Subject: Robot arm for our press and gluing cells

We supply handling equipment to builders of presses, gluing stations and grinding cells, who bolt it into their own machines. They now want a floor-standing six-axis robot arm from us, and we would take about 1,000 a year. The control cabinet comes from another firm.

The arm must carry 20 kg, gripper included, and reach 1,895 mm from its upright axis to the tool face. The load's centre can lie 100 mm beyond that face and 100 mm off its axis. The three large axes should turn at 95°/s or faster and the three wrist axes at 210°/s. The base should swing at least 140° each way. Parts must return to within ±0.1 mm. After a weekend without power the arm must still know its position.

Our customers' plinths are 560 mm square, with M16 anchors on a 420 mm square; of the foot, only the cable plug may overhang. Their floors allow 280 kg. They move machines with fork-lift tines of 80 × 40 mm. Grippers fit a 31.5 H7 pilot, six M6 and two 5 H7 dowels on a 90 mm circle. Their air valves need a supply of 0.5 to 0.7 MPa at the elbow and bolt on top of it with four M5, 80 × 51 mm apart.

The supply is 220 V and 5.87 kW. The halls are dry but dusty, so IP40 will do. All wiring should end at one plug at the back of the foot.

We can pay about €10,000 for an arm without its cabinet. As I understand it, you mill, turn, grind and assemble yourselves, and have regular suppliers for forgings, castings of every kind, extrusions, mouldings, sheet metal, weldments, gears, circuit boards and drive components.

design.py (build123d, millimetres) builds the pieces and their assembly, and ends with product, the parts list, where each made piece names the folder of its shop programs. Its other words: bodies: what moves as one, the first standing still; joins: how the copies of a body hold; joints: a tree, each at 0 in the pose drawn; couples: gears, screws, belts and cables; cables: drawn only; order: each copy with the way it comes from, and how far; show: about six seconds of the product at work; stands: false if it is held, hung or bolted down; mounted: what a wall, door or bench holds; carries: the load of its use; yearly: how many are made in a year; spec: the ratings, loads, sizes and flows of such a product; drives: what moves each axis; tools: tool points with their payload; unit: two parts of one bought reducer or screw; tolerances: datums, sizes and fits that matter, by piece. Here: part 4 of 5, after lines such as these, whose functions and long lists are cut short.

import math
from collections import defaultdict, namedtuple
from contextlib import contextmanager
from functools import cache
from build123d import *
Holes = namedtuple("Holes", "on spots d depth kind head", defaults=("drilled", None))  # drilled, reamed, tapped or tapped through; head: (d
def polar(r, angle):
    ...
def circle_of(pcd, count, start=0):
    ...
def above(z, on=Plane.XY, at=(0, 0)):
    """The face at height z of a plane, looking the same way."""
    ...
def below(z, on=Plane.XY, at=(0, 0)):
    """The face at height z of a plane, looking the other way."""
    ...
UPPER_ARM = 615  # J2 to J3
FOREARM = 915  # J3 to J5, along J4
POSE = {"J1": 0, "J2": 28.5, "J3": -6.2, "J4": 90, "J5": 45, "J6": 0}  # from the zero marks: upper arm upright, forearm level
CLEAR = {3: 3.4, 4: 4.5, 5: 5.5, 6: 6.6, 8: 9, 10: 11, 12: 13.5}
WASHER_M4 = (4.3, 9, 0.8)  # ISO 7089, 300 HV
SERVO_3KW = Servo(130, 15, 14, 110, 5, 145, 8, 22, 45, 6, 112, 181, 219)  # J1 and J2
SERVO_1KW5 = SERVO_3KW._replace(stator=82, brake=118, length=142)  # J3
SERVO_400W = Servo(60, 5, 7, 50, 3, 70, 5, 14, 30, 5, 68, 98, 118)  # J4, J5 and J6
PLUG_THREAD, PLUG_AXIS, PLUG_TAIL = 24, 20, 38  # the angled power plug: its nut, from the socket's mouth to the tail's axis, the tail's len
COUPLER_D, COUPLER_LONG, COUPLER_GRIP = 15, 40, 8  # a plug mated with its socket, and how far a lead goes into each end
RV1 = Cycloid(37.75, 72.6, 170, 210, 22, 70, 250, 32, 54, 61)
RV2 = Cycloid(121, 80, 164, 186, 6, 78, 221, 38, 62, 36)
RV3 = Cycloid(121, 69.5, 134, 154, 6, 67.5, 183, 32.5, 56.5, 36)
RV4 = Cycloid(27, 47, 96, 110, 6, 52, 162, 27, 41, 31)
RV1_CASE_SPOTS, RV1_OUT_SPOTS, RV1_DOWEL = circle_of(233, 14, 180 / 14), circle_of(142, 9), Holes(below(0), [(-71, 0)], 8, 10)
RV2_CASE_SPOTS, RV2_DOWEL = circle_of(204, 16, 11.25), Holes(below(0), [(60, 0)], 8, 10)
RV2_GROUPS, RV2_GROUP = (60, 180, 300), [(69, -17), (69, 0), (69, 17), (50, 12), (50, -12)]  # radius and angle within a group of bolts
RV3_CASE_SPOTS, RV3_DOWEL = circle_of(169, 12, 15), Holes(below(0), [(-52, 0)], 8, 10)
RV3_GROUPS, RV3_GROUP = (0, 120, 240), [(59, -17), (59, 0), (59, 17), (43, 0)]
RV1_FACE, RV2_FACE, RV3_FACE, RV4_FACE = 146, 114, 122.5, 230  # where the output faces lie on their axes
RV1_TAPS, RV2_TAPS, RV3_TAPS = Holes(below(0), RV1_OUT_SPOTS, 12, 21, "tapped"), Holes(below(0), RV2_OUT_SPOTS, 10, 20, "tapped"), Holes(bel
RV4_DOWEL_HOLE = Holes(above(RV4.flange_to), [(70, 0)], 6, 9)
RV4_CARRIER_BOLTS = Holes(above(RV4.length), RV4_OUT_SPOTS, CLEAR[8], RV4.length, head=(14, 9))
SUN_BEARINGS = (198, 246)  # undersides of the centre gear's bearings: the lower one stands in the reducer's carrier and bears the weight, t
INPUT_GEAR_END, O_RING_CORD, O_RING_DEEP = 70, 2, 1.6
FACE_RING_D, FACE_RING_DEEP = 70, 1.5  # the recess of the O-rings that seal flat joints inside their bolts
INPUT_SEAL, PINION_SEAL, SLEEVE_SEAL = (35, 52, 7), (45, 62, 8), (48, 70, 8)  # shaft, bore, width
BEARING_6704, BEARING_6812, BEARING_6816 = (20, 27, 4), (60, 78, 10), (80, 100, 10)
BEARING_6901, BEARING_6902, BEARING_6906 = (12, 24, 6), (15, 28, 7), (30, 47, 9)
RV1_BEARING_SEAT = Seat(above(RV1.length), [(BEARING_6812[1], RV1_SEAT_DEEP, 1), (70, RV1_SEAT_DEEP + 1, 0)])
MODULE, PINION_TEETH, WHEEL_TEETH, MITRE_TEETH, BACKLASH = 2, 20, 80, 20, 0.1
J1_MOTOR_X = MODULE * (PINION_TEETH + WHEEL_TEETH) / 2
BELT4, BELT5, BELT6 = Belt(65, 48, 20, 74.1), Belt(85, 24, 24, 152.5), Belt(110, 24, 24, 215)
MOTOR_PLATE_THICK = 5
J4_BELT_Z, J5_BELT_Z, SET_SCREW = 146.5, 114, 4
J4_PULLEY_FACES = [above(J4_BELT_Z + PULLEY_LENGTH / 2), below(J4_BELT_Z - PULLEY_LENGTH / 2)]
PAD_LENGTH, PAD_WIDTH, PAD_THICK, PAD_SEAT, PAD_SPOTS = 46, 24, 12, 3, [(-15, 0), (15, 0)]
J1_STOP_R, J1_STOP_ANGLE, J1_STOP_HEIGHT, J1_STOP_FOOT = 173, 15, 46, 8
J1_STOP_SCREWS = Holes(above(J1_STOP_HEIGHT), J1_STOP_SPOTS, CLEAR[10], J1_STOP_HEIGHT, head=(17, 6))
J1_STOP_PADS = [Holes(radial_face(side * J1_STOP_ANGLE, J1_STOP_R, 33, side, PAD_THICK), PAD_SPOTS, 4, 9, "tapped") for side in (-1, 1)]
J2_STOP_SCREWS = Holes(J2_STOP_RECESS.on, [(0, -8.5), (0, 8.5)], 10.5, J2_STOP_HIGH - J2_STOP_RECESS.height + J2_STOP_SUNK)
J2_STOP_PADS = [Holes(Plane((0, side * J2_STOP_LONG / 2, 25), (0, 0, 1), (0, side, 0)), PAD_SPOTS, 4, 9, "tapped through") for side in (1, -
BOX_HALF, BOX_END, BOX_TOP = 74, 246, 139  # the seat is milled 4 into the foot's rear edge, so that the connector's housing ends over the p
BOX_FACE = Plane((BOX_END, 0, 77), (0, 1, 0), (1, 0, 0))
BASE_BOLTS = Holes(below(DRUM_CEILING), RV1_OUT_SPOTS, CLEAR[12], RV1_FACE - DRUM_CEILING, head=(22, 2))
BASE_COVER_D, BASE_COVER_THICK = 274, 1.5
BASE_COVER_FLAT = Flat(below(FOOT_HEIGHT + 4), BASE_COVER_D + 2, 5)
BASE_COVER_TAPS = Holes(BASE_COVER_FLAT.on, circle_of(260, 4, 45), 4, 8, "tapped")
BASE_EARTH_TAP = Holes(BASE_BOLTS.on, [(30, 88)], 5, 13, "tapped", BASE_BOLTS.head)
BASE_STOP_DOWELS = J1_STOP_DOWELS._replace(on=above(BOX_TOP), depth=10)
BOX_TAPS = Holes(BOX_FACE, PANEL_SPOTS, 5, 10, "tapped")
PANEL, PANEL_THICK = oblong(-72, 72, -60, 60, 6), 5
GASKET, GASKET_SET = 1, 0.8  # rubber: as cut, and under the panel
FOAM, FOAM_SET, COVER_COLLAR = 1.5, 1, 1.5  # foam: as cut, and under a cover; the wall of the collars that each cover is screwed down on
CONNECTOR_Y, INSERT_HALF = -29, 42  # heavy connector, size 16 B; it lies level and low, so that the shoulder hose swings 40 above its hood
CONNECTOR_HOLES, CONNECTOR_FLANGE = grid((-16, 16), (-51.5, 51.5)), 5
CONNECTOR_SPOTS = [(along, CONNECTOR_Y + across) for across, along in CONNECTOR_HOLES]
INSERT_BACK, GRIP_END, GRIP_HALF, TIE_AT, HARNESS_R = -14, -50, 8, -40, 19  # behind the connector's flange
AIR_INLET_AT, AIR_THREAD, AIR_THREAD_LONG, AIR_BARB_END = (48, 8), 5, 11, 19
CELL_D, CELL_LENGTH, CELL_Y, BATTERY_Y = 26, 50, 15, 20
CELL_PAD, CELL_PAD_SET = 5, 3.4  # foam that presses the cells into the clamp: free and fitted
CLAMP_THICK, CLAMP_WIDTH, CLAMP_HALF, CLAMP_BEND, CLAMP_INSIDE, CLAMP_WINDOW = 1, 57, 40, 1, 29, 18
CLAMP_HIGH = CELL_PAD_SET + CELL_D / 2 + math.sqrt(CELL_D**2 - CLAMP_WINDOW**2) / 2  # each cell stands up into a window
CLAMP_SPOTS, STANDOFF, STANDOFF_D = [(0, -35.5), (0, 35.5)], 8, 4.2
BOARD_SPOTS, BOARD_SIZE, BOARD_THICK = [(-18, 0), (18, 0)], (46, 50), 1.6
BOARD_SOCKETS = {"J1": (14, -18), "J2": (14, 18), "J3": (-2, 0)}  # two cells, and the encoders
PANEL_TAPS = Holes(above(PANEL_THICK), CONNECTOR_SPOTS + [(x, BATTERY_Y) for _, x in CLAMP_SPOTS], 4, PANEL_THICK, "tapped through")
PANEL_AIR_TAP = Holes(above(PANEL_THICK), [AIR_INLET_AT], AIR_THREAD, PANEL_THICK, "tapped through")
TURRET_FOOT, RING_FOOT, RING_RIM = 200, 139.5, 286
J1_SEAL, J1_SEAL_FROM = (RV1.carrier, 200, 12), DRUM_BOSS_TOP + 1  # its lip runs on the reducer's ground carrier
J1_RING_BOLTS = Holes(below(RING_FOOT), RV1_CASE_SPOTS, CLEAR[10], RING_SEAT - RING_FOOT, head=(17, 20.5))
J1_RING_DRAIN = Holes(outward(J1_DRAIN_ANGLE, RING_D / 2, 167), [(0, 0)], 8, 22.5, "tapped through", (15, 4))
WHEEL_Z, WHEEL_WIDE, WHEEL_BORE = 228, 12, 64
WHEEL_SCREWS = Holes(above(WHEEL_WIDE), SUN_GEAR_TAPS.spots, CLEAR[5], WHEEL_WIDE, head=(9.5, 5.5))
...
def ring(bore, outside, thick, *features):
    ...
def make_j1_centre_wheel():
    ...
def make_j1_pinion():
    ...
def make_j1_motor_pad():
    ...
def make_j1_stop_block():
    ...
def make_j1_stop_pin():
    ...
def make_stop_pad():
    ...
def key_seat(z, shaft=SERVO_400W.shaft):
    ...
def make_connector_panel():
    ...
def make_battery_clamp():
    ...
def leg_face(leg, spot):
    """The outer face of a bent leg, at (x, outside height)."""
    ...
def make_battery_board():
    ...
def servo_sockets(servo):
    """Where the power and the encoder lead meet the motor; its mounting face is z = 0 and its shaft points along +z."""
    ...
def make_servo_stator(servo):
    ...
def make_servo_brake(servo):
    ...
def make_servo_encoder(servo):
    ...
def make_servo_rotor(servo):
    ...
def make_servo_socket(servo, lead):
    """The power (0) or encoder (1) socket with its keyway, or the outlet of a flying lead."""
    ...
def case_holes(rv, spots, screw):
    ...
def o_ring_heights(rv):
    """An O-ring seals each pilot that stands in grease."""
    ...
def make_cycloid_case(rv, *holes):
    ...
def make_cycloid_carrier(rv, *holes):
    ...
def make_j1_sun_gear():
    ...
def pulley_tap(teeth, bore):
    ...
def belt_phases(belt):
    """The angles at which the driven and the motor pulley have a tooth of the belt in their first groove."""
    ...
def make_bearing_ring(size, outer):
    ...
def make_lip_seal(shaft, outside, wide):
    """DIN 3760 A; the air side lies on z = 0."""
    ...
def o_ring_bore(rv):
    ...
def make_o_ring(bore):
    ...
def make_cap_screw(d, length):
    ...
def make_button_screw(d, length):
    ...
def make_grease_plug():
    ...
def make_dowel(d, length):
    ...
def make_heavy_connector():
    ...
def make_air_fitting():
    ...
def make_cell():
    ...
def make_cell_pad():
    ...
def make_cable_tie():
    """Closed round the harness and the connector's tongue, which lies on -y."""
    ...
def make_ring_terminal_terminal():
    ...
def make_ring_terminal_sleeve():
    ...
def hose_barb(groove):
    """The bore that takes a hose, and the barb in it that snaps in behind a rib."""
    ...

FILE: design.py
def make_hose_gland():
    r, barb = hose_barb(GLAND_FLANGE + 3.5 * HOSE_PITCH)
    with BuildPart() as gland:
        spin([(HOSE_BORE / 2, 0), (GLAND_D / 2, 0), (GLAND_D / 2, GLAND_FLANGE, 1.5), (19, GLAND_FLANGE), (19, 14), (22, 14), (22, GLAND_LENGTH, 3), (r, GLAND_LENGTH), *barb, (r, GLAND_FLANGE), (HOSE_BORE / 2, GLAND_FLANGE)])
        add([disc(4, 14, GLAND_LENGTH, at=spot, mode=ASIDE) for spot in circle_of(45, 12, 15)], mode=CUT)
        machine(Holes(above(GLAND_FLANGE), GLAND_SPOTS, CLEAR[4], GLAND_FLANGE))
    return gland.part


def hose_line(gland, points, backward=False):
    """A hose leaves its gland straight, and comes back along the joint's axis."""
    start, free = gland.offset(GLAND_FLANGE).origin, gland.offset(GLAND_LENGTH + 4).origin
    loop = Edge.make_spline([free, *map(Vector, points)], [gland.z_dir, -gland.z_dir], scale=False)
    rest = 22 + -((free - start).length + loop.length + 22) % (2 * HOSE_PITCH)
    end = loop @ 1 - gland.z_dir * rest
    if backward:
        return Wire([Edge.make_line(end, loop @ 1), Edge.make_spline([*map(Vector, points[::-1]), free], [gland.z_dir, -gland.z_dir], scale=False), Edge.make_line(free, start)])
    return Wire([Edge.make_line(start, free), loop, Edge.make_line(loop @ 1, end)])


def frames_along(line, count, x_dir):
    """Planes square to a line at even steps, without twist."""
    planes = []
    for k in range(count + 1):
        way = line.tangent_at(k / count)
        x_dir = (x_dir - way * x_dir.dot(way)).normalized()
        planes.append(Plane(line.position_at(k / count), x_dir, way))
    return planes


def make_hose(gland, points):
    line = hose_line(gland, points)
    planes = frames_along(line, round(2 * line.length / HOSE_PITCH), gland.x_dir)
    ribs = [Wire.make_circle((HOSE_ROOT if k % 2 else HOSE_D) / 2, plane) for k, plane in enumerate(planes)]
    bores = [Wire.make_circle(HOSE_BORE / 2, plane) for plane in planes[::4]]
    walls = [Face.make_surface_from_curves(a.edge(), b.edge()) for wires in (ribs, bores) for a, b in zip(wires, wires[1:])]
    with BuildPart() as hose:
        add(Solid(Shell(walls + [Face(ribs[k], [bores[k]]) for k in (0, -1)])))
    return hose.part


# ================================================================ Where each link stands
WORLD = Location()
TURRET = Rot(0, 0, POSE["J1"])
ARM = TURRET * SHOULDER.location * Rot(0, 0, 90 + POSE["J2"])
ELBOW = ARM * Pos(UPPER_ARM, 0) * Rot(0, 0, 90 + POSE["J3"]) * Rot(180, 0, 0)
RING = ELBOW * NOSE.location
TUBE = RING * Rot(0, 0, POSE["J4"])
FORK = TUBE * Plane((0, 0, FOREARM), (0, 0, -1), (0, -1, 0)).location
TILT = FORK * Rot(0, 0, 180 + POSE["J5"])
SPINDLE = TILT * Plane.YZ.location  # z along J6
TRUNNION = TILT * below(0).location  # z along J5, toward the thin cheek
FLANGE = SPINDLE * Rot(0, 0, POSE["J6"])
PANEL_PLACE = BOX_FACE.offset(GASKET_SET).location
CONNECTOR_PLACE = PANEL_PLACE * Pos(0, CONNECTOR_Y, PANEL_THICK) * Rot(0, 0, 90)
CLAMP_PLACE = PANEL_PLACE * below(0, at=(0, BATTERY_Y)).location * Rot(0, 0, 90)
BOARD_PLACE = CLAMP_PLACE * Pos(0, 0, CLAMP_HIGH + STANDOFF)
FLIP = Rot(180, 0, 0)

MOTORS = {
    "J1": (SERVO_3KW, "turret", TURRET * MOTOR_BOSS_FACE.offset(MOTOR_PAD_THICK).location * Rot(0, 180, 0)),
    "J2": (SERVO_3KW, "turret", TURRET * above(J2_MOTOR_FACE, SHOULDER).location * Rot(0, 0, 180)),
    "J3": (SERVO_1KW5, "elbow", ELBOW * Pos(0, 0, J3_MOTOR_FACE) * Rot(0, 0, SIDE_LOBE) * FLIP),
    "J4": (SERVO_400W, "elbow", ELBOW * J4_MOTOR_FACE.offset(MOTOR_PLATE_THICK).location * Rot(0, 180, 0)),
    "J5": (SERVO_400W, "forearm", FORK * FORK_MOTOR_FACES[0].location),
    "J6": (SERVO_400W, "forearm", FORK * FORK_MOTOR_FACES[1].location * Rot(0, 0, 180)),
}


def point(place, *local):
    return [round(v, 3) for v in (place * Pos(*local)).position]


def heading(place, *local):
    return [round(v, 6) for v in (place * Pos(*(local or (0, 0, 1)))).position - place.position]


# ================================================================ Assembly, in its order: each copy gets its place, its body and its step
PLACES, BODIES, JOINS, STEPS = defaultdict(list), defaultdict(list), [], [[]]


def copy_of(piece, body, place):
    PLACES[piece].append(place)
    BODIES[body].append(f"{piece}-{len(PLACES[piece])}")
    return BODIES[body][-1]


def step(names, place=None, travel=0, **how):
    """They come along the z axis of place; a negative travel is from below."""
    if travel and STEPS[-1]:
        how |= {"from": heading(place, 0, 0, math.copysign(1, travel)), "travel": abs(travel)}
    STEPS[-1].append({"put": names, **how})
    return names


def fit(piece, body, place, travel=0, into=None, join="press", **how):
    name = step([copy_of(piece, body, place)], place, travel, **how)[0]
    if into:
        JOINS.append([name, into, join])
    return name


@contextmanager
def built_aside(name, place=None, travel=0, **how):
    STEPS.append([])
    yield
    steps = STEPS.pop()
    STEPS[-1].append({"group": name, "steps": steps})
    step(["@" + name], place, travel, **how)


def screws(piece, body, place, holes, through=0):
    """A screw in each hole: on the floor of its counterbore, or on what lies that thick on a tapped face."""
    places = [place * above(through - (holes.head or (0, 0))[1], holes.on, spot).location for spot in holes.spots]
    length = piece.rpartition("x")[2]
    step([copy_of(piece, body, p) for p in places], places[0], int(length) + 4 if length.isdigit() else 30)


def dowel(piece, body, place, holes, into):
    for spot in holes.spots:
        fit(piece, body, place * above(-holes.depth + 1, holes.on, spot).location, 30, into)


def bearing(kind, place, travel, outer_body, inner_body, journal):
    """The inner ring is pressed on its journal; the outer ring slides into an H7 bore."""
    _, inner = step([copy_of(f"{kind} outer ring", outer_body, place), copy_of(f"{kind} inner ring", inner_body, place)], place, travel)
    JOINS.append([inner, journal, "press"])


def steady_bearing(kind, place, outer_body, inner_body, seat, journal):
    """The outer ring is pressed in from below; the journal slides in later, and is set in retaining compound."""
    outer, inner = step([copy_of(f"{kind} outer ring", outer_body, place), copy_of(f"{kind} inner ring", inner_body, place)], place, -30)
    JOINS.extend([[outer, seat, "press"], [inner, journal, "glue"]])


def lead_end(servo):
    return "outlet" if servo == SERVO_400W else "socket"


def servo_motor(joint, turn=0):
    servo, body, place = MOTORS[joint]
    name = SERVO_NAMES[servo]
    fixed = [copy_of(f"{name} {part}", body, place) for part in ("stator", "brake", "encoder", f"power {lead_end(servo)}", f"encoder {lead_end(servo)}")]
    DRIVEN_BY[joint] = [fixed[0], copy_of(f"{name} rotor", f"{joint} rotor", place * Rot(0, 0, turn))]
    step(fixed + DRIVEN_BY[joint][1:])


def mount_servo(joint):
    servo, body, place = MOTORS[joint]
    screws("Cap screw M5x12" if servo == SERVO_400W else "Cap screw M8x30", body, place, Holes(below(-servo.flange), circle_of(servo.pcd, 4, 45), servo.screw, 0))


def cycloid(joint, rv, case_body, case_place, carrier_body, carrier_place, *more):
    step([copy_of(f"{joint} reducer case", case_body, case_place), copy_of(f"{joint} reducer carrier", carrier_body, carrier_place), *more])
    for z in o_ring_heights(rv):
        fit(f"{joint} O-ring", case_body, case_place * Pos(0, 0, z), math.copysign(30, z - rv.flange_to))


def geared_servo(joint):
    place = MOTORS[joint][2]
    with built_aside(f"{joint} motor", place, -260):
        servo_motor(joint)
        fit(f"{joint} input gear", f"{joint} rotor", place, 60)
        fit("Cap screw M6x40", f"{joint} rotor", place * Pos(0, 0, INPUT_GEAR_END), 45)
    mount_servo(joint)


def keyed_hub(piece, body, place, travel, tap, **how):
    """A pulley or gear slides over its key with the set screw already in it."""
    with built_aside(f"{piece} on {body}", place, travel, **how):
        name = fit(piece, body, place)
        fit("Set screw M4", body, place * above(SET_SCREW - tap.depth, tap.on, tap.spots[0]).location, 30)
    return name


def belt_motor(joint, belt, belt_place, taps, link):
    """A 400 W motor on its slotted plate, with its pulley."""
    _, body, place = MOTORS[joint]
    pulley_place = belt_place * Pos(belt.centres, 0) * Rot(0, 0, belt_phases(belt)[1])
    x, y, _ = heading(place.inverse() * pulley_place, 1, 0, 0)
    with built_aside(f"{joint} motor", link * taps.on.location, 220):
        servo_motor(joint, math.degrees(math.atan2(y, x)))
        fit("Motor plate", body, place, 40)
        mount_servo(joint)
        pulley = keyed_hub(f"Motor pulley {belt.driver}T", f"{joint} rotor", pulley_place, 30, pulley_tap(belt.driver, SERVO_400W.shaft))
    for spot in taps.spots:
        seat = link * above(MOTOR_PLATE_THICK, taps.on, spot).location
        with built_aside(f"plate screw {len(PLACES['Washer M4']) + 1} with its washer", seat, 18):
            fit("Cap screw M4x14", body, seat * Pos(0, 0, WASHER_M4[2]))
            fit("Washer M4", body, seat, -18)
    return pulley


def cover(piece, seal, screw, body, link, taps, thick):
    fit(seal, body, link * taps.on.location, 26)
    fit(piece, body, link * taps.on.offset(FOAM_SET).location, 26)
    screws(screw, body, link, taps, FOAM_SET + thick)


def face_ring(body, recess):
    """recess: the middle of its floor."""
    fit("Face O-ring", body, recess * Pos(0, 0, FACE_RING_DEEP / 2), 130)


def spacer_top(link, tap):
    return link * above(SPACER[2] - (tap.head or (0, 0))[1], tap.on, tap.spots[0]).location


def on_spacer(parts, thick, body, link, tap, aside=WORLD):
    """A clip or an earth terminal is hung on its screw, which then goes through a spacer into a bare spot face."""
    top = spacer_top(link, tap)
    fit("Spacer", body, top * Pos(0, 0, -SPACER[2]), 130)
    with built_aside(f"{parts[0]} {len(PLACES[parts[0]]) + 1} on its screw", top, 130):
        fit("Button screw M5x20", body, top * Pos(0, 0, thick))
        step([copy_of(part, body, top * aside) for part in parts], top, -25)


def plated_bolts(plate, screw, groups, bolts):
    step([copy_of(plate, "upper arm", ARM * bolts.on.location * Rot(0, 0, angle)) for angle in groups], ARM, 110)
    screws(screw, "upper arm", ARM, bolts, BOLT_PLATE_THICK)


def coupler_for(strand):
    return f"{strand.split()[1].capitalize()} coupler"


def in_holder(holder, leg, spots, strands):
    """Where the couplers stand in a holder's leg: each collar lies on the face that looks along +y."""
    return {strand: holder * leg_face(leg, spot).location * (WORLD if leg.way > 0 else below(-HOLDER_THICK).location) * Pos(0, 0, COUPLER_COLLAR) for strand, spot in zip(strands, spots)}


def tie(piece, body, place, holder):
    fit(piece, body, place, into=holder, join="tie", in_place="tied")


def index_plate(body, link, taps):
    fit("Index plate", body, link * taps.on.location, 10)
    screws("Button screw M4x8", body, link, taps, INDEX_THICK)


def stop_pads(body, place, faces, screw="Button screw M4x10"):
    for taps in faces:
        fit("Stop pad", body, place * taps.on.location, 15)
        screws(screw, body, place, taps, PAD_SEAT)


SERVO_NAMES, DRIVEN_BY = {SERVO_3KW: "Large servo", SERVO_1KW5: "Elbow servo", SERVO_400W: "Small servo"}, {}
EARTH_TERMINAL = ("Earth terminal", "Earth terminal sleeve")

# Base, with its stop, connector panel and batteries
fit("Base", "base", WORLD)
fit("J1 cable sleeve", "base", WORLD, 60, "Base-1")
face_ring("base", Pos(0, 0, RV1_FACE - FACE_RING_DEEP))
dowel("Dowel 10", "base", WORLD, BASE_STOP_DOWELS, "Base-1")
with built_aside("J1 stop", WORLD, 60):
    fit("J1 stop block", "base", Pos(0, 0, BOX_TOP))
    stop_pads("base", Pos(0, 0, BOX_TOP), J1_STOP_PADS)
screws("Cap screw M10x55", "base", Pos(0, 0, BOX_TOP), J1_STOP_SCREWS)
fit("Panel gasket", "base", BOX_FACE.location, 30)
with built_aside("connector panel", PANEL_PLACE, 90):
    fit("Connector panel", "base", PANEL_PLACE)
    fit("Heavy connector", "base", CONNECTOR_PLACE, 60)
    screws("Cap screw M4x10", "base", PANEL_PLACE, PANEL_TAPS._replace(spots=CONNECTOR_SPOTS), CONNECTOR_FLANGE)
    screws("Air fitting", "base", PANEL_PLACE, PANEL_AIR_TAP)
    tie("Cable tie", "base", CONNECTOR_PLACE * Pos(0, 0, TIE_AT), "Heavy connector-1")
    fit("Cell pad", "base", CLAMP_PLACE, 20, "Connector panel-1", "glue")
    with built_aside("battery pack", CLAMP_PLACE, 40):
        fit("Battery clamp", "base", CLAMP_PLACE)
        for spot in BOARD_SPOTS:
            fit("Standoff", "base", CLAMP_PLACE * Pos(*spot, CLAMP_HIGH), -40, "Battery clamp-1")
        fit("Battery board", "base", BOARD_PLACE, 20)
        screws("Cap screw M3x6", "base", BOARD_PLACE, Holes(above(BOARD_THICK), BOARD_SPOTS, 3, 0))
        cells = [CLAMP_PLACE * above(-CELL_LENGTH / 2, Plane.YZ, (y, CELL_PAD_SET + CELL_D / 2)).location for y in (-CELL_Y, CELL_Y)]
        step([copy_of("Lithium cell", "base", place) for place in cells], CLAMP_PLACE, -40)
    screws("Button screw M4x6", "base", CLAMP_PLACE, Holes(above(CLAMP_THICK), CLAMP_SPOTS, 4, 0))
screws("Button screw M5x12", "base", WORLD, BOX_TAPS, GASKET_SET + PANEL_THICK)

# J1: the reducer's carrier stands on the base, its case turns with the turret
RV1_PLACE, WHEEL_PLACE = Pos(0, 0, RV1_FACE), TURRET * Rot(0, 0, 180 / WHEEL_TEETH)
with built_aside("turret", TURRET, 200):
    fit("Turret", "turret", TURRET)
    fit("J1 sleeve seal", "turret", TURRET * below(TURRET_FOOT + TURRET_J1_SEAT.steps[3][1]).location, 90, "Turret-1")
    with built_aside("centre gear", TURRET, -90):
        fit("J1 sun gear", "centre gear", WHEEL_PLACE)
        fit("J1 centre wheel", "centre gear", WHEEL_PLACE * Pos(0, 0, WHEEL_Z), 50)
        screws("Cap screw M5x12", "centre gear", WHEEL_PLACE * Pos(0, 0, WHEEL_Z), WHEEL_SCREWS)
        for z, travel, seat in zip(SUN_BEARINGS[::-1], (30, -30), ("turret", "base")):
            bearing("Bearing 6812", TURRET * Pos(0, 0, z), travel, seat, "centre gear", "J1 sun gear-1")
    with built_aside("J1 reducer", TURRET, -90):
        cycloid("J1", RV1, "turret", TURRET * RV1_PLACE, "base", RV1_PLACE)
        dowel("Dowel 8", "base", RV1_PLACE, RV1_DOWEL, "J1 reducer carrier-1")
    with built_aside("J1 ring", TURRET, -90):
        fit("J1 ring", "turret", TURRET)
        fit("J1 seal", "turret", TURRET * Pos(0, 0, J1_SEAL_FROM), 60, "J1 ring-1")
        screws("Grease plug", "turret", TURRET, J1_RING_DRAIN)
    screws("Cap screw M10x55", "turret", TURRET, J1_RING_BOLTS)
    fit("J1 stop pin", "turret", TURRET * Pos(-J1_STOP_R, 0, TURRET_FOOT), -40, "Turret-1")
screws("Cap screw M12x45", "base", WORLD, BASE_BOLTS)
on_spacer(EARTH_TERMINAL, RING_TERMINAL_T, "base", WORLD, BASE_EARTH_TAP)
fit("Hand hole cover", "turret", TURRET * HAND_HOLE.location, 20)
screws("Button screw M4x8", "turret", TURRET, HAND_COVER_TAPS, HAND_COVER_THICK)
fit("Cable entry", "turret", TURRET * HAND_HOLE.location, 20, "Hand hole cover-1", "snap")
PAD_PLACE = TURRET * MOTOR_BOSS_FACE.location
face_ring("turret", PAD_PLACE * Pos(0, 0, -TURRET_PINION_SEAT.steps[0][1]))
fit("J1 motor pad", "turret", PAD_PLACE, 120)
screws("Cap screw M8x20", "turret", PAD_PLACE, MOTOR_PAD_SCREWS)
fit("J1 pinion seal", "turret", PAD_PLACE * below(MOTOR_PAD_THICK - MOTOR_PAD_SEAT.steps[1][1] + PINION_SEAL[2]).location, -40, "J1 motor pad-1")
PINION_PLACE = TURRET * Pos(J1_MOTOR_X, 0, PINION_Z) * Rot(0, 0, 180)
with built_aside("J1 motor", TURRET, 320):
    servo_motor("J1")
    fit("J1 pinion", "J1 rotor", PINION_PLACE, -60)
    screws("Cap screw M6x45", "J1 rotor", PINION_PLACE, PINION_SCREW)
mount_servo("J1")
for holes in (TURRET_J1_PORT, TURRET_J1_VENT):
    screws("Grease plug", "turret", TURRET, holes)

# J2: the case sits in the turret, the carrier takes the upper arm
fit("Input gear seal", "turret", MOTORS["J2"][2] * Pos(0, 0, TURRET_MOTOR2_SEAT.steps[1][1] - INPUT_SEAL[2]), -40, "Turret-1")
with built_aside("J2 reducer", ARM, 120):
    cycloid("J2", RV2, "turret", TURRET * below(RV2_FACE, SHOULDER).location, "upper arm", ARM * below(RV2_FACE).location)
    dowel("Dowel 8", "upper arm", PLACES["J2 reducer carrier"][0], RV2_DOWEL, "J2 reducer carrier-1")
screws("Cap screw M10x40", "turret", TURRET, TURRET_J2_TAPS, RV2.flange_to - RV2.flange_from)
screws("Grease plug", "turret", TURRET, TURRET_J2_PORTS)
geared_servo("J2")
for name, place in zip(("front", "rear"), J2_STOP_PLACES):
    with built_aside(f"J2 {name} stop", ARM, 80):
        fit("J2 stop block", "turret", TURRET * place)
        stop_pads("turret", TURRET * place, J2_STOP_PADS[: 1 + (name == "rear")], "Button screw M4x8")
    screws("Cap screw M10x70", "turret", TURRET * place, J2_STOP_SCREWS)
with built_aside("upper arm", ARM, 120):
    fit("Upper arm", "upper arm", ARM)
    for seat in (ARM_J2_SEAT, ARM_J3_SEAT):
        face_ring("upper arm", ARM * seat.on.offset(-seat.steps[-1][1]).location)
    stop_pads("upper arm", ARM, ARM_PAD_TAPS)
    index_plate("upper arm", ARM, ARM_INDEX_TAPS)
plated_bolts("J2 bolt plate", "Cap screw M10x40", RV2_GROUPS, ARM_J2_BOLTS)

# Elbow, with the J4 belt stage and reducer, and the J3 drive
J4_BELT = RING * Pos(0, 0, J4_BELT_Z)
J4_INPUT = Rot(0, 0, belt_phases(BELT4)[0])
OFF_J4_SHAFT = [heading(ELBOW, *move) for move in ((40, 0, 0), (0, 0, 15), (100, -70, 0), (0, 0, 160))]
HOLDER_PLACE = ELBOW * ELBOW_HOLDER.location
with built_aside("elbow", ELBOW, 150):
    fit("Elbow housing", "elbow", ELBOW)
    with built_aside("J4 ring", RING, 60):
        fit("J4 ring", "elbow", RING)
        fit("J4 shaft seal", "elbow", RING * Pos(0, 0, J4_SHAFT_SEAL_TO - J4_SHAFT_SEAL[2]), -30, "J4 ring-1")
        steady_bearing("Bearing 6906", RING * Pos(0, 0, J4_BEARING_TO - BEARING_6906[2]), "elbow", "J4 input", "J4 ring-1", "J4 input shaft-1")
        screws("Grease plug", "elbow", RING, J4_RING_PORT)
        fit("J4 seal", "elbow", RING * below(J4_RING_END - 1).location, -30, "J4 ring-1")
    screws("Cap screw M8x40", "elbow", RING, J4_RING_BOLTS)
    with built_aside("J4 reducer", RING, 160):
        cycloid("J4", RV4, "forearm", TUBE * Pos(0, 0, RV4_FACE), "elbow", RING * Pos(0, 0, RV4_FACE), copy_of("J4 input shaft", "J4 input", RING * J4_INPUT))
        dowel("Dowel 6", "forearm", PLACES["J4 reducer case"][0], RV4_DOWEL_HOLE, "J4 reducer case-1")
    screws("Cap screw M8x50", "elbow", RING * Pos(0, 0, RV4_FACE), RV4_CARRIER_BOLTS)
    fit("Shaft circlip", "J4 input", RING * J4_INPUT * J4_PULLEY_FACES[0].location, into="J4 input shaft-1", join="snap", path=OFF_J4_SHAFT)
    fit("Key", "J4 input", RING * J4_INPUT * key_seat(J4_BELT_Z, J4_SHAFT_SEAL[0]).location, path=[heading(RING * J4_INPUT, 6, 0, 0), heading(ELBOW, 40, 0, 0), heading(ELBOW, 0, 0, 120)])
    fit("Pulley 48T", "J4 input", J4_BELT * J4_INPUT, path=OFF_J4_SHAFT)
    fit("Shaft circlip", "J4 input", RING * J4_INPUT * J4_PULLEY_FACES[1].location, into="J4 input shaft-1", join="snap", path=OFF_J4_SHAFT)
    J4_PULLEY = belt_motor("J4", BELT4, J4_BELT, ELBOW_LEDGE_TAPS, ELBOW)
    fit("J4 belt", "elbow", J4_BELT, in_place="wound")  # each belt is endless: hooked over the motor's pulley, slid onto the plain one and tensioned
    with built_aside("harness holder", path=[heading(ELBOW, *move) for move in ((0, 0, 52), (0, -30, 0), (55, -80, 0), (0, 0, 130))]):
        fit("Elbow harness holder", "elbow", HOLDER_PLACE)
        for spot in ELBOW_FOOT_SPOTS:
            fit("Clinch nut", "elbow", HOLDER_PLACE * below(-HOLDER_THICK, leg_face(ELBOW_FOOT, spot)).location, 10, "Elbow harness holder-1")
    screws("Button screw M5x12", "elbow", ELBOW, ELBOW_HOLDER_SCREWS)
    with built_aside("J3 reducer", ELBOW, -120):
        cycloid("J3", RV3, "elbow", ELBOW * Pos(0, 0, -RV3_FACE), "upper arm", ARM * below(RV3_FACE, at=(UPPER_ARM, 0)).location)
        dowel("Dowel 8", "upper arm", PLACES["J3 reducer carrier"][0], RV3_DOWEL, "J3 reducer carrier-1")
    screws("Cap screw M8x40", "elbow", ELBOW, ELBOW_J3_TAPS, RV3.flange_to - RV3.flange_from)
    fit("Input gear seal", "elbow", MOTORS["J3"][2] * Pos(0, 0, ELBOW_MOTOR_SEAT.steps[1][1] - INPUT_SEAL[2]), -160, "Elbow housing-1")
    geared_servo("J3")
    screws("Grease plug", "elbow", ELBOW, ELBOW_J3_PORT)
    index_plate("elbow", ELBOW, ELBOW_INDEX_TAPS)
    index_plate("elbow", RING, J4_RING_INDEX_TAPS)
plated_bolts("J3 bolt plate", "Cap screw M8x35", RV3_GROUPS, ARM_J3_BOLTS)
for holes in ARM_PORTS:
    screws("Grease plug", "upper arm", ARM, holes)

# Forearm, with the cable sleeve that reaches back through J4
with built_aside("forearm", TUBE, 200):
    fit("Forearm", "forearm", TUBE)
    with built_aside("J4 sleeve", TUBE, -70):
        fit("J4 sleeve flange", "forearm", TUBE)
        fit("J4 cable sleeve", "forearm", TUBE, -30, "J4 sleeve flange-1", "glue")
        fit("V-ring", "forearm", TUBE * SLEEVE_FLANGE_SCREWS.on.location, 170)  # it runs on the input shaft's end, and keeps the grease from the belt
    screws("Cap screw M4x12", "forearm", TUBE, SLEEVE_FLANGE_SCREWS)
    dowel("Dowel 6", "forearm", TUBE, FOREARM_DOWEL, "Forearm-1")
screws("Cap screw M6x35", "forearm", TUBE, FOREARM_ROOT_BOLTS)
screws("Grease plug", "forearm", TUBE, FOREARM_PORT)
# The sleeve has passed through the empty shaft. Its bearing now slides over the nose, up to the shaft's shoulder, and is set in retaining compound; the mouth shuts it in
OFF_J4_SLEEVE = [heading(ELBOW, *move) for move in ((0, -40, 0), (0, 0, 140))]
SLEEVE_BEARING = [copy_of(f"Bearing 6704 {side} ring", body, RING * Pos(0, 0, J4_SHAFT_FROM)) for side, body in (("outer", "J4 input"), ("inner", "forearm"))]
step(SLEEVE_BEARING, path=[heading(ELBOW, 15, 0, 0), *OFF_J4_SLEEVE])
JOINS.append([SLEEVE_BEARING[0], "J4 input shaft-1", "glue"])
fit("J4 sleeve mouth", "forearm", TUBE, into="J4 cable sleeve-1", path=[heading(ELBOW, 9, 0, 0), *OFF_J4_SLEEVE])

# Wrist: J5 by belt and strain wave unit; J6 by belt, mitre gears and strain wave set
# The flat joints round its grease, and that of the J4 sleeve flange, get a film of liquid gasket
J5_BELT, J6_BELT = FORK * Pos(0, 0, J5_BELT_Z), FORK * below(-BEVEL_SHAFT_KEYS[1]).location
J5_INPUT, BEVEL_TURN = Rot(0, 0, belt_phases(BELT5)[0]), belt_phases(BELT6)[0] + 180 + POSE["J5"]
BEVEL, J6_INPUT = TRUNNION * Rot(0, 0, BEVEL_TURN), SPINDLE * Rot(0, 0, -90 - BEVEL_TURN + 180 / MITRE_TEETH)
WRIST_HOLDER = FORK * FORK_HOLDER_FLAT.on.location
WRIST_COUPLERS = in_holder(WRIST_HOLDER, WRIST_UPRIGHT, WRIST_UPRIGHT_SPOTS, WRIST_LEADS)
NECK_PLATE = FORK * FORK_NECK.offset(-FOREARM_SPIGOT[1] - HOLDER_THICK).location * Rot(0, 0, -90)

with built_aside("wrist", TUBE, 60):
    fit("Wrist fork", "forearm", FORK)
    unit = [copy_of("J5 reducer case", "forearm", FORK), copy_of("J5 reducer output", "wrist", TILT), copy_of("J5 wave generator", "J5 input", FORK * J5_INPUT)]
    step(unit, path=[heading(FORK, 0, 0, -55), heading(FORK, -170, 0, 0)])
    screws("Cap screw M5x25", "forearm", FORK, FORK_J5_BOLTS)
    fit("Tilt housing", "wrist", TILT, path=[heading(TILT, 0, 0, -2.5), heading(FORK, -170, 0, 0)])
    screws("Cap screw M8x25", "wrist", TILT, TILT_OUTPUT_BOLTS._replace(on=below(TILT_TOP - 2 - TILT_OUTPUT_BOLTS.depth)))
    with built_aside("J6 input", SPINDLE, 140):
        fit("J6 bearing carrier", "wrist", SPINDLE)
        bearing("Bearing 6902", SPINDLE * Pos(0, 0, CARRIER_GROOVE - BEARING_6902[2]), 40, "wrist", "J6 input", "J6 shaft-1")
        fit("Circlip", "wrist", SPINDLE * Pos(0, 0, CARRIER_GROOVE), 30, "J6 bearing carrier-1", "snap")
        fit("J6 shaft", "J6 input", J6_INPUT, -60)
        fit("J6 spacer", "J6 input", J6_INPUT, 40)
        fit("Shim", "J6 input", J6_INPUT * Pos(0, 0, MITRE_BACK), -90)
        for z in J6_SHAFT_KEYS:
            fit("Key", "J6 input", J6_INPUT * key_seat(z).location, path=[heading(J6_INPUT, 6, 0, 0), heading(J6_INPUT, 0, 0, math.copysign(90, z - CARRIER_GROOVE))])
        J6_MITRE = keyed_hub("Mitre gear", "J6 input", J6_INPUT, -90, MITRE_SET_TAP)
        bearing("Bearing 6901", SPINDLE * Pos(0, 0, J6_SHAFT[3][1] - BEARING_6901[2]), -20, "wrist", "J6 input", "J6 shaft-1")
        fit("J6 wave generator", "J6 input", J6_INPUT, 40)
        fit("End washer", "J6 input", J6_INPUT * Pos(0, 0, GENERATOR[1]), 20)
        fit("Cap screw M4x10", "J6 input", J6_INPUT * Pos(0, 0, GENERATOR[1] + END_WASHER[2]), 20)
    fit("J6 circular spline", "wrist", SPINDLE, 40)
    screws("Cap screw M4x30", "wrist", SPINDLE, CARRIER_SCREWS, SPLINE_TO - SPLINE_FROM)
    with built_aside("J6 output", SPINDLE, 60):
        fit("J6 housing", "wrist", SPINDLE)
        bearing("Crossed roller", SPINDLE * Pos(0, 0, ROLLER_FROM), 30, "wrist", "flange", "J6 hub-1")
        fit("J6 hub", "flange", FLANGE, -60)
        dowel("Dowel 5", "flange", FLANGE, HUB_DOWEL, "J6 hub-1")
        fit("J6 seal", "wrist", SPINDLE * below(J6_SEAL_TO).location, 40, "J6 housing-1")
        fit("J6 flexspline", "flange", FLANGE, -60)
        fit("Cup washer", "flange", FLANGE * below(CUP_END - CUP_BOSS).location, 50)
        screws("Cap screw M6x16", "flange", FLANGE, HUB_CUP_TAPS._replace(on=below(CUP_END)), CUP_BOSS + CUP_WASHER[2])
    fit("J6 retainer", "wrist", SPINDLE * J6_HOUSING_SCREWS.on.location, 20)
    screws("Cap screw M4x50", "wrist", SPINDLE, J6_HOUSING_SCREWS, RETAINER[2])
    fit("J6 shim", "flange", FLANGE * Pos(0, 0, ROLLER_TO), 20)
    fit("Tool flange", "flange", FLANGE, 70)
    screws("Cap screw M6x20", "flange", FLANGE, FLANGE_SCREWS)
    screws("Grease plug", "flange", FLANGE, FLANGE_PORT)
    with built_aside("trunnion", TRUNNION, 90):
        fit("Trunnion", "wrist", TRUNNION)
        bearing("Bearing 6816", TRUNNION * Pos(0, 0, TRUNNION_OUTSIDE[-2][1] - BEARING_6816[2]), -45, "forearm", "wrist", "Trunnion-1")
        with built_aside("bevel shaft", TRUNNION, 80):
            fit("Bevel shaft", "bevel shaft", BEVEL)
            for z, travel in ((BEVEL_BEARING_FROM, -40), (TRUNNION_GROOVE - BEARING_6902[2], 40)):
                bearing("Bearing 6902", TRUNNION * Pos(0, 0, z), travel, "wrist", "bevel shaft", "Bevel shaft-1")
        fit("Circlip", "wrist", TRUNNION * Pos(0, 0, TRUNNION_GROOVE), 30, "Trunnion-1", "snap")
        fit("Bevel shaft seal", "wrist", TRUNNION * below(BEVEL_SEAL_TO).location, 40, "Trunnion-1")
        fit("Shim", "bevel shaft", BEVEL * Pos(0, 0, MITRE_BACK), -30)
        for z in BEVEL_SHAFT_KEYS:
            fit("Key", "bevel shaft", BEVEL * key_seat(z).location, 50)
        BEVEL_MITRE = keyed_hub("Mitre gear", "bevel shaft", BEVEL, -30, MITRE_SET_TAP)
        BEVEL_PULLEY = keyed_hub("Pulley 24T", "bevel shaft", BEVEL * Pos(0, 0, BEVEL_SHAFT_KEYS[1]), 30, pulley_tap(BELT6.driven, SERVO_400W.shaft))
    screws("Cap screw M4x25", "wrist", TRUNNION, TRUNNION_SCREWS)
    screws("Grease plug", "wrist", TILT, TILT_PORT)
    J5_DRIVEN = keyed_hub("Pulley 24T", "J5 input", J5_BELT * J5_INPUT, 40, pulley_tap(BELT5.driven, SERVO_400W.shaft))
    J5_PULLEY = belt_motor("J5", BELT5, J5_BELT, FORK_MOTOR_TAPS[0], FORK)
    J6_PULLEY = belt_motor("J6", BELT6, J6_BELT, FORK_MOTOR_TAPS[1], FORK)
    fit("J5 belt", "forearm", J5_BELT, in_place="wound")
    fit("J6 belt", "forearm", J6_BELT, in_place="wound")
    fit("Wrist plug holder", "forearm", WRIST_HOLDER, 50)
    screws("Button screw M4x10", "forearm", FORK, FORK_HOLDER_TAPS, HOLDER_THICK)
    for strand in sorted(WRIST_COUPLERS, key=coupler_for, reverse=True):  # the lower row first
        fit(coupler_for(strand), "forearm", WRIST_COUPLERS[strand], into="Wrist plug holder-1", join="snap", path=[heading(FORK, 0, 15, 0), heading(FORK, 0, 0, 50)])
    fit("Neck seal", "forearm", FORK * FORK_NECK.offset(-FORK_NECK_SEAT.steps[0][1]).location, 20)
    fit("Neck plate", "forearm", NECK_PLATE, 20)
    for z in NECK_TIES:
        tie("Wrist lead tie", "forearm", NECK_PLATE * Pos(0, NECK_BUNDLE_X, z), "Neck plate-1")
for spot in FOREARM_WRIST_BOLTS.spots:  # each is laid into its pocket from the side
    place = TUBE * above(0, FOREARM_WRIST_BOLTS.on, spot).location
    fit("Cap screw M6x45", "forearm", place, path=[heading(place, 0, 0, 46), heading(place, *spot, 0)])

on_spacer(EARTH_TERMINAL, RING_TERMINAL_T, "upper arm", ARM, ARM_EARTH_TAP)
for tap in ARM_CLIP_TAPS:
    on_spacer(("P-clip band", "P-clip liner"), CLIP_LEGS, "upper arm", ARM, tap, Rot(0, 0, -90) * Pos(-P_CLIP_HX, 0))
for hose, body, link, taps, foot in zip(("Shoulder hose", "Elbow hose"), ("turret", "elbow"), (TURRET, ELBOW), (TURRET_GLAND_TAPS, ELBOW_GLAND_TAPS), ARM_BRACKET_TAPS):
    eye = ARM * foot.on.offset(BRACKET_HIGH).location
    with built_aside(f"{hose} bracket", ARM, 110):
        fit("Hose bracket", "upper arm", ARM * foot.on.location)
        _, swivel = step([copy_of("Swivel gland", "upper arm", eye), copy_of("Swivel ring", body, eye)], eye, 30)
        fit("Gland nut", "upper arm", eye, -30)
    screws("Cap screw M5x12", "upper arm", ARM, foot, BRACKET_THICK)
    gland = fit("Hose gland", body, link * taps.on.location, 40)
    screws("Cap screw M4x12", body, link, taps, GLAND_FLANGE)
    name = step([copy_of(hose, body, link)], link * taps.on.location, 120)[0]
    JOINS.extend([name, end, "snap"] for end in (gland, swivel))
screws("Air fitting", "elbow", ELBOW, ELBOW_AIR_TAP)
screws("Button screw M5x6", "upper arm", ARM, ARM_SPARE_TAPS)

# Plugs. Each 400 W motor is unplugged at a holder under a cover and comes off alone; the wrist's leads part again in the elbow, to free the J4 belt
PLUGS = {joint: Plane((MOTORS[joint][2] * servo_sockets(SERVO_3KW)[0].location).position, heading(TURRET, 0, side, 1), heading(TURRET, side, 0, 0)).location for joint, side in (("J1", -1), ("J2", 1))}
for place in PLUGS.values():
    fit("Angled plug", "turret", place, path=[heading(place, 0, 0, 9), heading(TURRET, 0, -40, 40)])
ELBOW_COUPLERS = in_holder(HOLDER_PLACE, ELBOW_SHELF, ELBOW_SHELF_SPOTS, ("J4 encoder", "J4 power", "J5 power", "J5 encoder", "J6 power", "J6 encoder"))
J3_TIE = HOLDER_PLACE * Pos(ELBOW_TONGUE.x0 + TIE_STRIP, ELBOW_TONGUE.root - 2 * HOLDER_THICK - TIE_STRIP, J3_TIE_AT) * Rot(0, 0, 180)
tie("J3 lead tie", "elbow", J3_TIE, "Elbow harness holder-1")
for x in ELBOW_TIES:
    tie("Wrist lead tie", "elbow", RING * Pos(0, 0, -x) * Rot(0, 0, 90), "Elbow harness holder-1")
for strand, place in ELBOW_COUPLERS.items():  # through the side opening
    x, y, _ = (ELBOW.inverse() * place).position
    fit(coupler_for(strand), "elbow", place, into="Elbow harness holder-1", join="snap", path=[heading(ELBOW, *move) for move in ((0, 0, 16), (0, 90 - y, 0), (-104 - x, 0, 0), (0, 0, 100))])
J3_PLUG = Plane((MOTORS["J3"][2] * servo_sockets(SERVO_1KW5)[0].location).position, heading(ELBOW, 0, 0, -1), heading(ELBOW, *polar(1, SIDE_LOBE), 0)).location
fit("Angled plug", "elbow", J3_PLUG, path=[heading(J3_PLUG, 0, 0, 9), heading(ELBOW, 0, 0, 80)])

# Covers
fit("Base cover", "base", BASE_COVER_FLAT.on.location, 40)
screws("Button screw M4x8", "base", WORLD, BASE_COVER_TAPS, BASE_COVER_THICK)
cover("Elbow side cover", "Elbow side gasket", "Button screw M5x12", "elbow", ELBOW, ELBOW_SIDE_TAPS, SIDE_LID.seat)
cover("Elbow rear cover", "Elbow rear gasket", "Button screw M4x12", "elbow", ELBOW, ELBOW_REAR_TAPS, REAR_LID.seat)
for taps in FORK_COVER_TAPS:
    cover("Wrist cover", "Wrist gasket", "Button screw M4x12", "forearm", FORK, taps, WRIST_LID.seat)


# ================================================================ Harness. A way is a list of stations: (body, plane square to the cable)
def stations(body, line, x_dir=(1, 0.3, 0.1), every=24):
    return [(body, plane) for plane in frames_along(line, math.ceil(line.length / every), Vector(x_dir))]


def onward(way, body, link, points, end, every=24):
    """Goes on through points of a link, and arrives along the direction end."""
    last = way[-1][1]
    line = Edge.make_spline([last.origin, *[Vector(point(link, *p)) for p in points]], [last.z_dir, Vector(heading(link, *end))], scale=False)
    return way + stations(body, line, last.x_dir, every)[1:]


def beside(way, spot):
    return [(body, above(0, plane, spot)) for body, plane in way]


def start_at(body, place):
    return [(body, Plane(place))]


def plugged(way, joint, lead, link, *points):
    """Ends in a motor's power (0) or encoder (1) socket or outlet."""
    servo, body, place = MOTORS[joint]
    mouth = link.inverse() * place * servo_sockets(servo)[lead].location
    return onward(way, body, link, [*points, point(mouth, 0, 0, -3.5)], heading(mouth, 0, 0, -1), 12)


def cable(d, finish, way):
    return {"d": d, "finish": finish, "through": [[body, point(plane.location, 0, 0, 0), heading(plane.location)] for body, plane in way]}


# From the connector, through a slack loop in the base that takes J1's twist and lets the panel come out, and up through J1
BASE_LOOP, HARNESS_TURN = [(82, 30, 56), (10, 96, 44), (-67, 69, 39), (-75, 33, 40), (-55, -1, 48), (-20, -11, 71), (0, 0, 124)], 185
RISER = [("base", Plane(CONNECTOR_PLACE * below(z).location * Rot(0, 0, HARNESS_TURN))) for z in (INSERT_BACK, GRIP_END)]
RISER = onward(RISER, "base", WORLD, BASE_LOOP, (0, 0, 1)) + start_at("turret", TURRET * Pos(0, 0, 266))

# On through the shoulder hose, the upper arm's two clips and the elbow hose
CLIP_Z = [spacer_top(WORLD, tap).position.Z + CLIP_HIGH for tap in ARM_CLIP_TAPS]
TRUNK = onward(beside(RISER, (-7, 0)), "turret", TURRET, [(-7.5, 10.5, 291.5), (-8, 36, 302)], (0, 1, 0))
TRUNK += stations("turret", TURRET * hose_line(TURRET_GLAND, SHOULDER_HOSE), TRUNK[-1][1].x_dir)[:-1]
TO_SHOULDER = onward(TRUNK, "upper arm", ARM, [(0, 0, 190)], (0, 0, -1), 100)
TRUNK = onward(TO_SHOULDER, "upper arm", ARM, [(10, 0, CLIP_Z[0] + 10), (35, 0, CLIP_Z[0])], (1, 0, 0))
for x, z in ((CLIP_X[0] + 20, CLIP_Z[0]), (CLIP_X[1] - 20, CLIP_Z[1]), (UPPER_ARM - 38, CLIP_Z[1])):
    TRUNK = onward(TRUNK, "upper arm", ARM, [(x, 0, z)], (1, 0, 0), 200)
TRUNK = onward(TRUNK, "upper arm", ARM, [(UPPER_ARM - 11, 0, CLIP_Z[1] + 11), (UPPER_ARM, 0, 200)], (0, 0, 1))
TRUNK += stations("elbow", ELBOW * hose_line(ELBOW_GLAND, ELBOW_HOSE, backward=True), TRUNK[-1][1].x_dir)[1:]
STRANDS = dict(zip(("J6 power", "J5 encoder", "J3 encoder", "J5 power", "J4 power", "J4 encoder", "air", "J6 encoder"), circle_of(15.7, 8, 0)))


def into(way, body, link, coupler, *points):
    """Ends in the near half of a coupler."""
    place = link.inverse() * coupler
    return onward(way, body, link, [*points, point(place, 0, 0, -COUPLER_LONG / 2)], heading(place), 12) + start_at(body, coupler * Pos(0, 0, COUPLER_GRIP - COUPLER_LONG / 2))


def out_of(body, coupler):
    return [(body, Plane(coupler).offset(COUPLER_LONG / 2 - back)) for back in (COUPLER_GRIP, 0)]


def to_elbow_coupler(strand, *points):
    return into(beside(TRUNK, STRANDS[strand]), "elbow", ELBOW, ELBOW_COUPLERS[strand], *points)


def through_j4(strand):
    """From the ties in the elbow, through the sleeve and a bow of slack in the forearm, to the ties on the neck plate; then through the neck seal."""
    x, y = (WRIST_BUNDLE[0][2] * corner for corner in WRIST_LEADS[strand][1])
    plate, way = (TUBE.inverse() * NECK_PLATE).position.Z, []
    for z, spread in ((-ELBOW_TIES[0] - 3, 1), (-ELBOW_TIES[1] + 3, 1), (MOUTH_FROM - 2, 1), (SLEEVE_FLANGE_TO + 2, 1), (410, 7)):
        way += start_at("elbow", TUBE * Pos(spread * x, -spread * y, z))
    for z in (NECK_TIES[1] + 3, NECK_TIES[0] - 3):
        way += start_at("forearm", TUBE * Pos(NECK_BUNDLE_X + x, -y, plate - z))
    return way + [("forearm", Plane(FORK * below(z - FORK_NECK_SEAT.steps[0][1], FORK_NECK, NECK_HOLES[strand]).location)) for z in (NECK_SEAL_SET, 0)]


def wrist_ways(strand, to_elbow, to_ties, to_wrist, to_motor):
    """Three lengths: to the elbow's holder, from there to the wrist's holder, and the motor's own lead."""
    twisted, far = through_j4(strand), WRIST_COUPLERS[strand]
    loop = onward(out_of("elbow", ELBOW_COUPLERS[strand]), "elbow", ELBOW, [*to_ties, point(ELBOW.inverse() * twisted[0][1].location, 0, 0, 0)], (-1, 0, 0))
    return [
        to_elbow_coupler(strand, *to_elbow),
        into(loop + twisted[1:], "forearm", FORK, far, *to_wrist),
        plugged(out_of("forearm", far), strand[:2], "encoder" in strand, FORK, *to_motor),
    ]


def j4_ways(strand, to_elbow, to_motor):
    return [to_elbow_coupler(strand, *to_elbow), plugged(out_of("elbow", ELBOW_COUPLERS[strand]), "J4", "encoder" in strand, ELBOW, *to_motor)]


def through_j3_tie(way, lead, *points):
    """Beyond this tie, J3's power (0) and encoder (1) leads are too short to reach the J4 pulley."""
    place = J3_TIE * Pos(*J3_BUNDLE[lead][:2])
    return onward(way, "elbow", ELBOW, [*points, point(ELBOW.inverse() * place, 0, 0, -3)], (0, -1, 0)) + start_at("elbow", place * Pos(0, 0, 3))


POWER, SIGNAL, EARTH = "black rubber", "#3a3a3c rubber", "#7fb51e rubber"
GROMMET = TURRET * HAND_HOLE.location


def out_of_turret(strand, spot):
    _, (x, y) = TURRET_LEADS[strand]
    return onward(beside(RISER, spot), "turret", GROMMET, [(x - 14, y - 20, -42), (x, y, -3)], (0, 0, 1)) + start_at("turret", GROMMET * Pos(x, y, 5))


def into_plug(way, body, link, plug, *points):
    tail = link.inverse() * plug * Pos(PLUG_TAIL - 3, 0, PLUG_AXIS)
    return onward(way, body, link, [*points, point(tail, 0, 0, 0)], heading(tail, -1, 0, 0))


def power_lead(joint, spot, *points):
    return cable(10, POWER, into_plug(out_of_turret(f"{joint} power", spot), "turret", TURRET, PLUGS[joint], *points))


def battery_lead(socket, *points, end):
    return cable(2, "red rubber", onward(start_at("base", BOARD_PLACE * Pos(*BOARD_SOCKETS[socket], BOARD_THICK)), "base", BOARD_PLACE, points, end, 12))


def earth_lead(way, body, link, tap, *points):
    return cable(3, EARTH, onward(way, body, link, [*points, point(spacer_top(WORLD, tap) * Pos(-4, 0), *TERMINAL_END)], heading(tap.on.location, -1, 0, 0)))


AIR_OUTLET = ELBOW_AIR_TAP.on.from_local_coords((*ELBOW_AIR_TAP.spots[0], -AIR_BARB_END))
AIR_WAY = start_at("base", PANEL_PLACE * below(PANEL_THICK - AIR_BARB_END, at=AIR_INLET_AT).location)
AIR_WAY += [("base", AIR_WAY[0][1].offset(35))] + beside(TRUNK, STRANDS["air"])[5:]
CABLES = [
    power_lead("J1", (12, -7), (-2, 44, 448), (-8, 26, 497), (-16, -10, 511), (-18, -38, 484)),
    cable(5, SIGNAL, plugged(out_of_turret("J1 encoder", (12, 5)), "J1", 1, TURRET, (-20, 50, 455), (-14, 46, 505), (8, 14, 520))),
    power_lead("J2", (2.5, -13.5), (-22, 26, 452), (-42, 2, 490), (-80, -28, 492), (-106, -60, 467)),
    cable(5, SIGNAL, plugged(out_of_turret("J2 encoder", (-7, -15)), "J2", 1, TURRET, (-4, 22, 442), (2, -10, 458), (-12, -70, 456), (-70, -140, 436), (-115, -185, 417))),
    cable(8, POWER, into_plug(through_j3_tie(TRUNK, 0, (-49, 150, -52), (-59, 109, -24)), "elbow", ELBOW, J3_PLUG, (-65, 69, -20), (-78, 55, -3))),
    cable(5, SIGNAL, plugged(through_j3_tie(beside(TRUNK, STRANDS["J3 encoder"]), 1, (-44, 146, -58), (-50, 121, -30)), "J3", 1, ELBOW, (-53, 74, -20), (-53, 58, -3), (-53, 56, 72), (-51, 39, 95))),
    *[cable(6, POWER, way) for way in j4_ways("J4 power", [(-35, 167, -83), (-33, 153, -53)], [(-35, 135, 69), (-47, 159, 67)])],
    *[cable(5, SIGNAL, way) for way in j4_ways("J4 encoder", [(-37, 168, -67), (-18, 130, -15)], [(-9, 134, 69), (-2, 160, 66), (-15, 177, 43)])],
    *[cable(6, POWER, way) for way in wrist_ways(
        "J5 power", [(-36, 158, -76), (-46, 129, -19)], [(-40, 120, 67), (-19, 118, 71), (0, 94, 26), (-10, 95, 7)],
        [(242, -35, -6), (205, -36, 50), (199, -41, 75), (197, -32, 104)], [(198, 32, 104), (200, 38, 96), (203, 28, 46), (178, 34, 34)])],
    *[cable(5, SIGNAL, way) for way in wrist_ways(
        "J5 encoder", [(-51, 152, -68), (-60, 139, -41)], [(-59, 119, 64), (-38, 107, 68), (-1, 87, 23), (-5, 91, 4)],
        [(245, -21, 12), (218, -37, 61), (210, -40, 99), (209, -33, 115)], [(210, 33, 115), (211, 40, 83), (202, 43, 24), (168, 38, -17), (157, 37, -14)])],
    *[cable(6, POWER, way) for way in wrist_ways(
        "J6 power", [(-55, 157, -71), (-79, 128, -16)], [(-78, 121, 63), (-47, 107, 74), (6, 93, 42), (-3, 100, 8)],
        [(241, -29, 29), (223, -31, 61), (221, -41, 88), (221, -35, 102)], [(221, 32, 104), (219, 40, 90), (214, 30, 56), (209, 41, 22)])],
    *[cable(5, SIGNAL, way) for way in wrist_ways(
        "J6 encoder", [(-58, 162, -68), (-92, 131, -20)], [(-95, 121, 62), (-50, 101, 65), (4, 84, 24), (1, 94, 5)],
        [(239, -25, 40), (227, -39, 89), (232, -33, 115)], [(231, 32, 116), (225, 40, 89)])],
    cable(4, "blue plastic", onward(AIR_WAY, "elbow", ELBOW, [(-60, 170, -56), (-85, 167, -52), AIR_OUTLET], (0, 0, -1))),
    battery_lead("J1", (23, -18, 13), (33, -18, -5), (CELL_LENGTH / 2, -CELL_Y, -18), end=(-1, 0, 0)),
    battery_lead("J2", (23, 18, 13), (33, 18, -5), (CELL_LENGTH / 2, CELL_Y, -18), end=(-1, 0, 0)),
    battery_lead("J3", (14, 20, 24), (37, 32, 8), (39, 32, -25), end=(0, 0, -1)),
    earth_lead(start_at("base", CONNECTOR_PLACE * below(INSERT_BACK, at=(0, -36)).location), "base", WORLD, BASE_EARTH_TAP, (195, 47, 58), (140, 48, 100), (85, 26, 104), (70, -12, 102), (90, -52, 105), (76, -78, 107)),
    earth_lead(beside(TO_SHOULDER, polar(9.9, 292.5)), "upper arm", ARM, ARM_EARTH_TAP, (13, 10, 172), (25, 23, 152)),
]


def placed(name, piece):
    return [place * piece for place in PLACES[name]]


if __name__ == "__main__":
    assembly = Compound(children=[
        *placed("Base", make_base()),  # Base
        *placed("J1 cable sleeve", make_j1_cable_sleeve()),  # J1 cable sleeve
        *placed("Face O-ring", make_o_ring(FACE_RING_D - 2 * O_RING_CORD)),  # Face O-ring
        *placed("Dowel 8", make_dowel(8, 16)),  # Dowel 8
        *placed("Dowel 10", make_dowel(10, 20)),  # Dowel 10
        *placed("Button screw M4x10", make_button_screw(4, 10)),  # Button screw M4x10
        *placed("J1 stop block", make_j1_stop_block()),  # J1 stop block
        *placed("Stop pad", make_stop_pad()),  # Stop pad
        *placed("Cap screw M4x12", make_cap_screw(4, 12)),  # Cap screw M4x12
        *placed("Cap screw M10x55", make_cap_screw(10, 55)),  # Cap screw M10x55

        *placed("Panel gasket", make_panel_gasket()),  # Panel gasket
        *placed("Connector panel", make_connector_panel()),  # Connector panel
        *placed("Heavy connector", make_heavy_connector()),  # Heavy connector
        *placed("Cap screw M4x10", make_cap_screw(4, 10)),  # Cap screw M4x10
        *placed("Air fitting", make_air_fitting()),  # Air fitting
        *placed("Cable tie", make_cable_tie()),  # Cable tie
        *placed("Cell pad", make_cell_pad()),  # Cell pad
        *placed("Battery clamp", make_battery_clamp()),  # Battery clamp
        *placed("Standoff", ring(3, STANDOFF_D, STANDOFF)),  # Standoff
        *placed("Battery board", make_battery_board()),  # Battery board
        *placed("Cap screw M3x6", make_cap_screw(3, 6)),  # Cap screw M3x6
        *placed("Lithium cell", make_cell()),  # Lithium cell
        *placed("Button screw M4x6", make_button_screw(4, 6)),  # Button screw M4x6
        *placed("Button screw M5x12", make_button_screw(5, 12)),  # Button screw M5x12
        *placed("Turret", make_turret()),  # Turret
        *placed("J1 sleeve seal", make_lip_seal(*SLEEVE_SEAL)),  # J1 sleeve seal
        *placed("J1 sun gear", make_j1_sun_gear()),  # J1 sun gear
        *placed("J1 centre wheel", make_j1_centre_wheel()),  # J1 centre wheel
        *placed("Cap screw M5x12", make_cap_screw(5, 12)),  # Cap screw M5x12
        *placed("Bearing 6812 outer ring", make_bearing_ring(BEARING_6812, outer=True)),  # Bearing 6812 outer ring
        *placed("Bearing 6812 inner ring", make_bearing_ring(BEARING_6812, outer=False)),  # Bearing 6812 inner ring
        *placed("J1 reducer case", make_cycloid_case(RV1, case_holes(RV1, RV1_CASE_SPOTS, 10))),  # J1 reducer case
        *placed("J1 reducer carrier", make_cycloid_carrier(RV1, RV1_BEARING_SEAT, RV1_TAPS, RV1_DOWEL)),  # J1 reducer carrier
        *placed("J1 O-ring", make_o_ring(o_ring_bore(RV1))),  # J1 O-ring
        *placed("J1 ring", make_j1_ring()),  # J1 ring
        *placed("Cap screw M8x50", make_cap_screw(8, 50)),  # Cap screw M8x50
        *placed("J1 seal", make_lip_seal(*J1_SEAL)),  # J1 seal
        *placed("J1 stop pin", make_j1_stop_pin()),  # J1 stop pin
        *placed("Cap screw M12x45", make_cap_screw(12, 45)),  # Cap screw M12x45
        *placed("Spacer", ring(*SPACER)),  # Spacer
        *placed("Earth terminal", make_ring_terminal_terminal()),  # Earth terminal
        *placed("Button screw M5x20", make_button_screw(5, 20)),  # Button screw M5x20
        *placed("Earth terminal sleeve", make_ring_terminal_sleeve()),  # Earth terminal sleeve
        *placed("J1 motor pad", make_j1_motor_pad()),  # J1 motor pad
        *placed("Cap screw M8x20", make_cap_screw(8, 20)),  # Cap screw M8x20
        *placed("J1 pinion seal", make_lip_seal(*PINION_SEAL)),  # J1 pinion seal
        *placed("Large servo stator", make_servo_stator(SERVO_3KW)),  # Large servo stator
        *placed("Large servo brake", make_servo_brake(SERVO_3KW)),  # Large servo brake
        *placed("Large servo encoder", make_servo_encoder(SERVO_3KW)),  # Large servo encoder
        *placed("Large servo power socket", make_servo_socket(SERVO_3KW, 0)),  # Large servo power socket
        *placed("Large servo encoder socket", make_servo_socket(SERVO_3KW, 1)),  # Large servo encoder socket
        *placed("Large servo rotor", make_servo_rotor(SERVO_3KW)),  # Large servo rotor
        *placed("J1 pinion", make_j1_pinion()),  # J1 pinion
        *placed("Cap screw M6x45", make_cap_screw(6, 45)),  # Cap screw M6x45
        *placed("Cap screw M8x25", make_cap_screw(8, 25)),  # Cap screw M8x25
        *placed("Cap screw M8x30", make_cap_screw(8, 30)),  # Cap screw M8x30
        *placed("Grease plug", make_grease_plug()),  # Grease plug
        *placed("Input gear seal", make_lip_seal(*INPUT_SEAL)),  # Input gear seal
        *placed("J2 reducer case", make_cycloid_case(RV2, case_holes(RV2, RV2_CASE_SPOTS, 10))),  # J2 reducer case
        *placed("J2 reducer carrier", make_cycloid_carrier(RV2, RV2_TAPS, RV2_DOWEL)),  # J2 reducer carrier
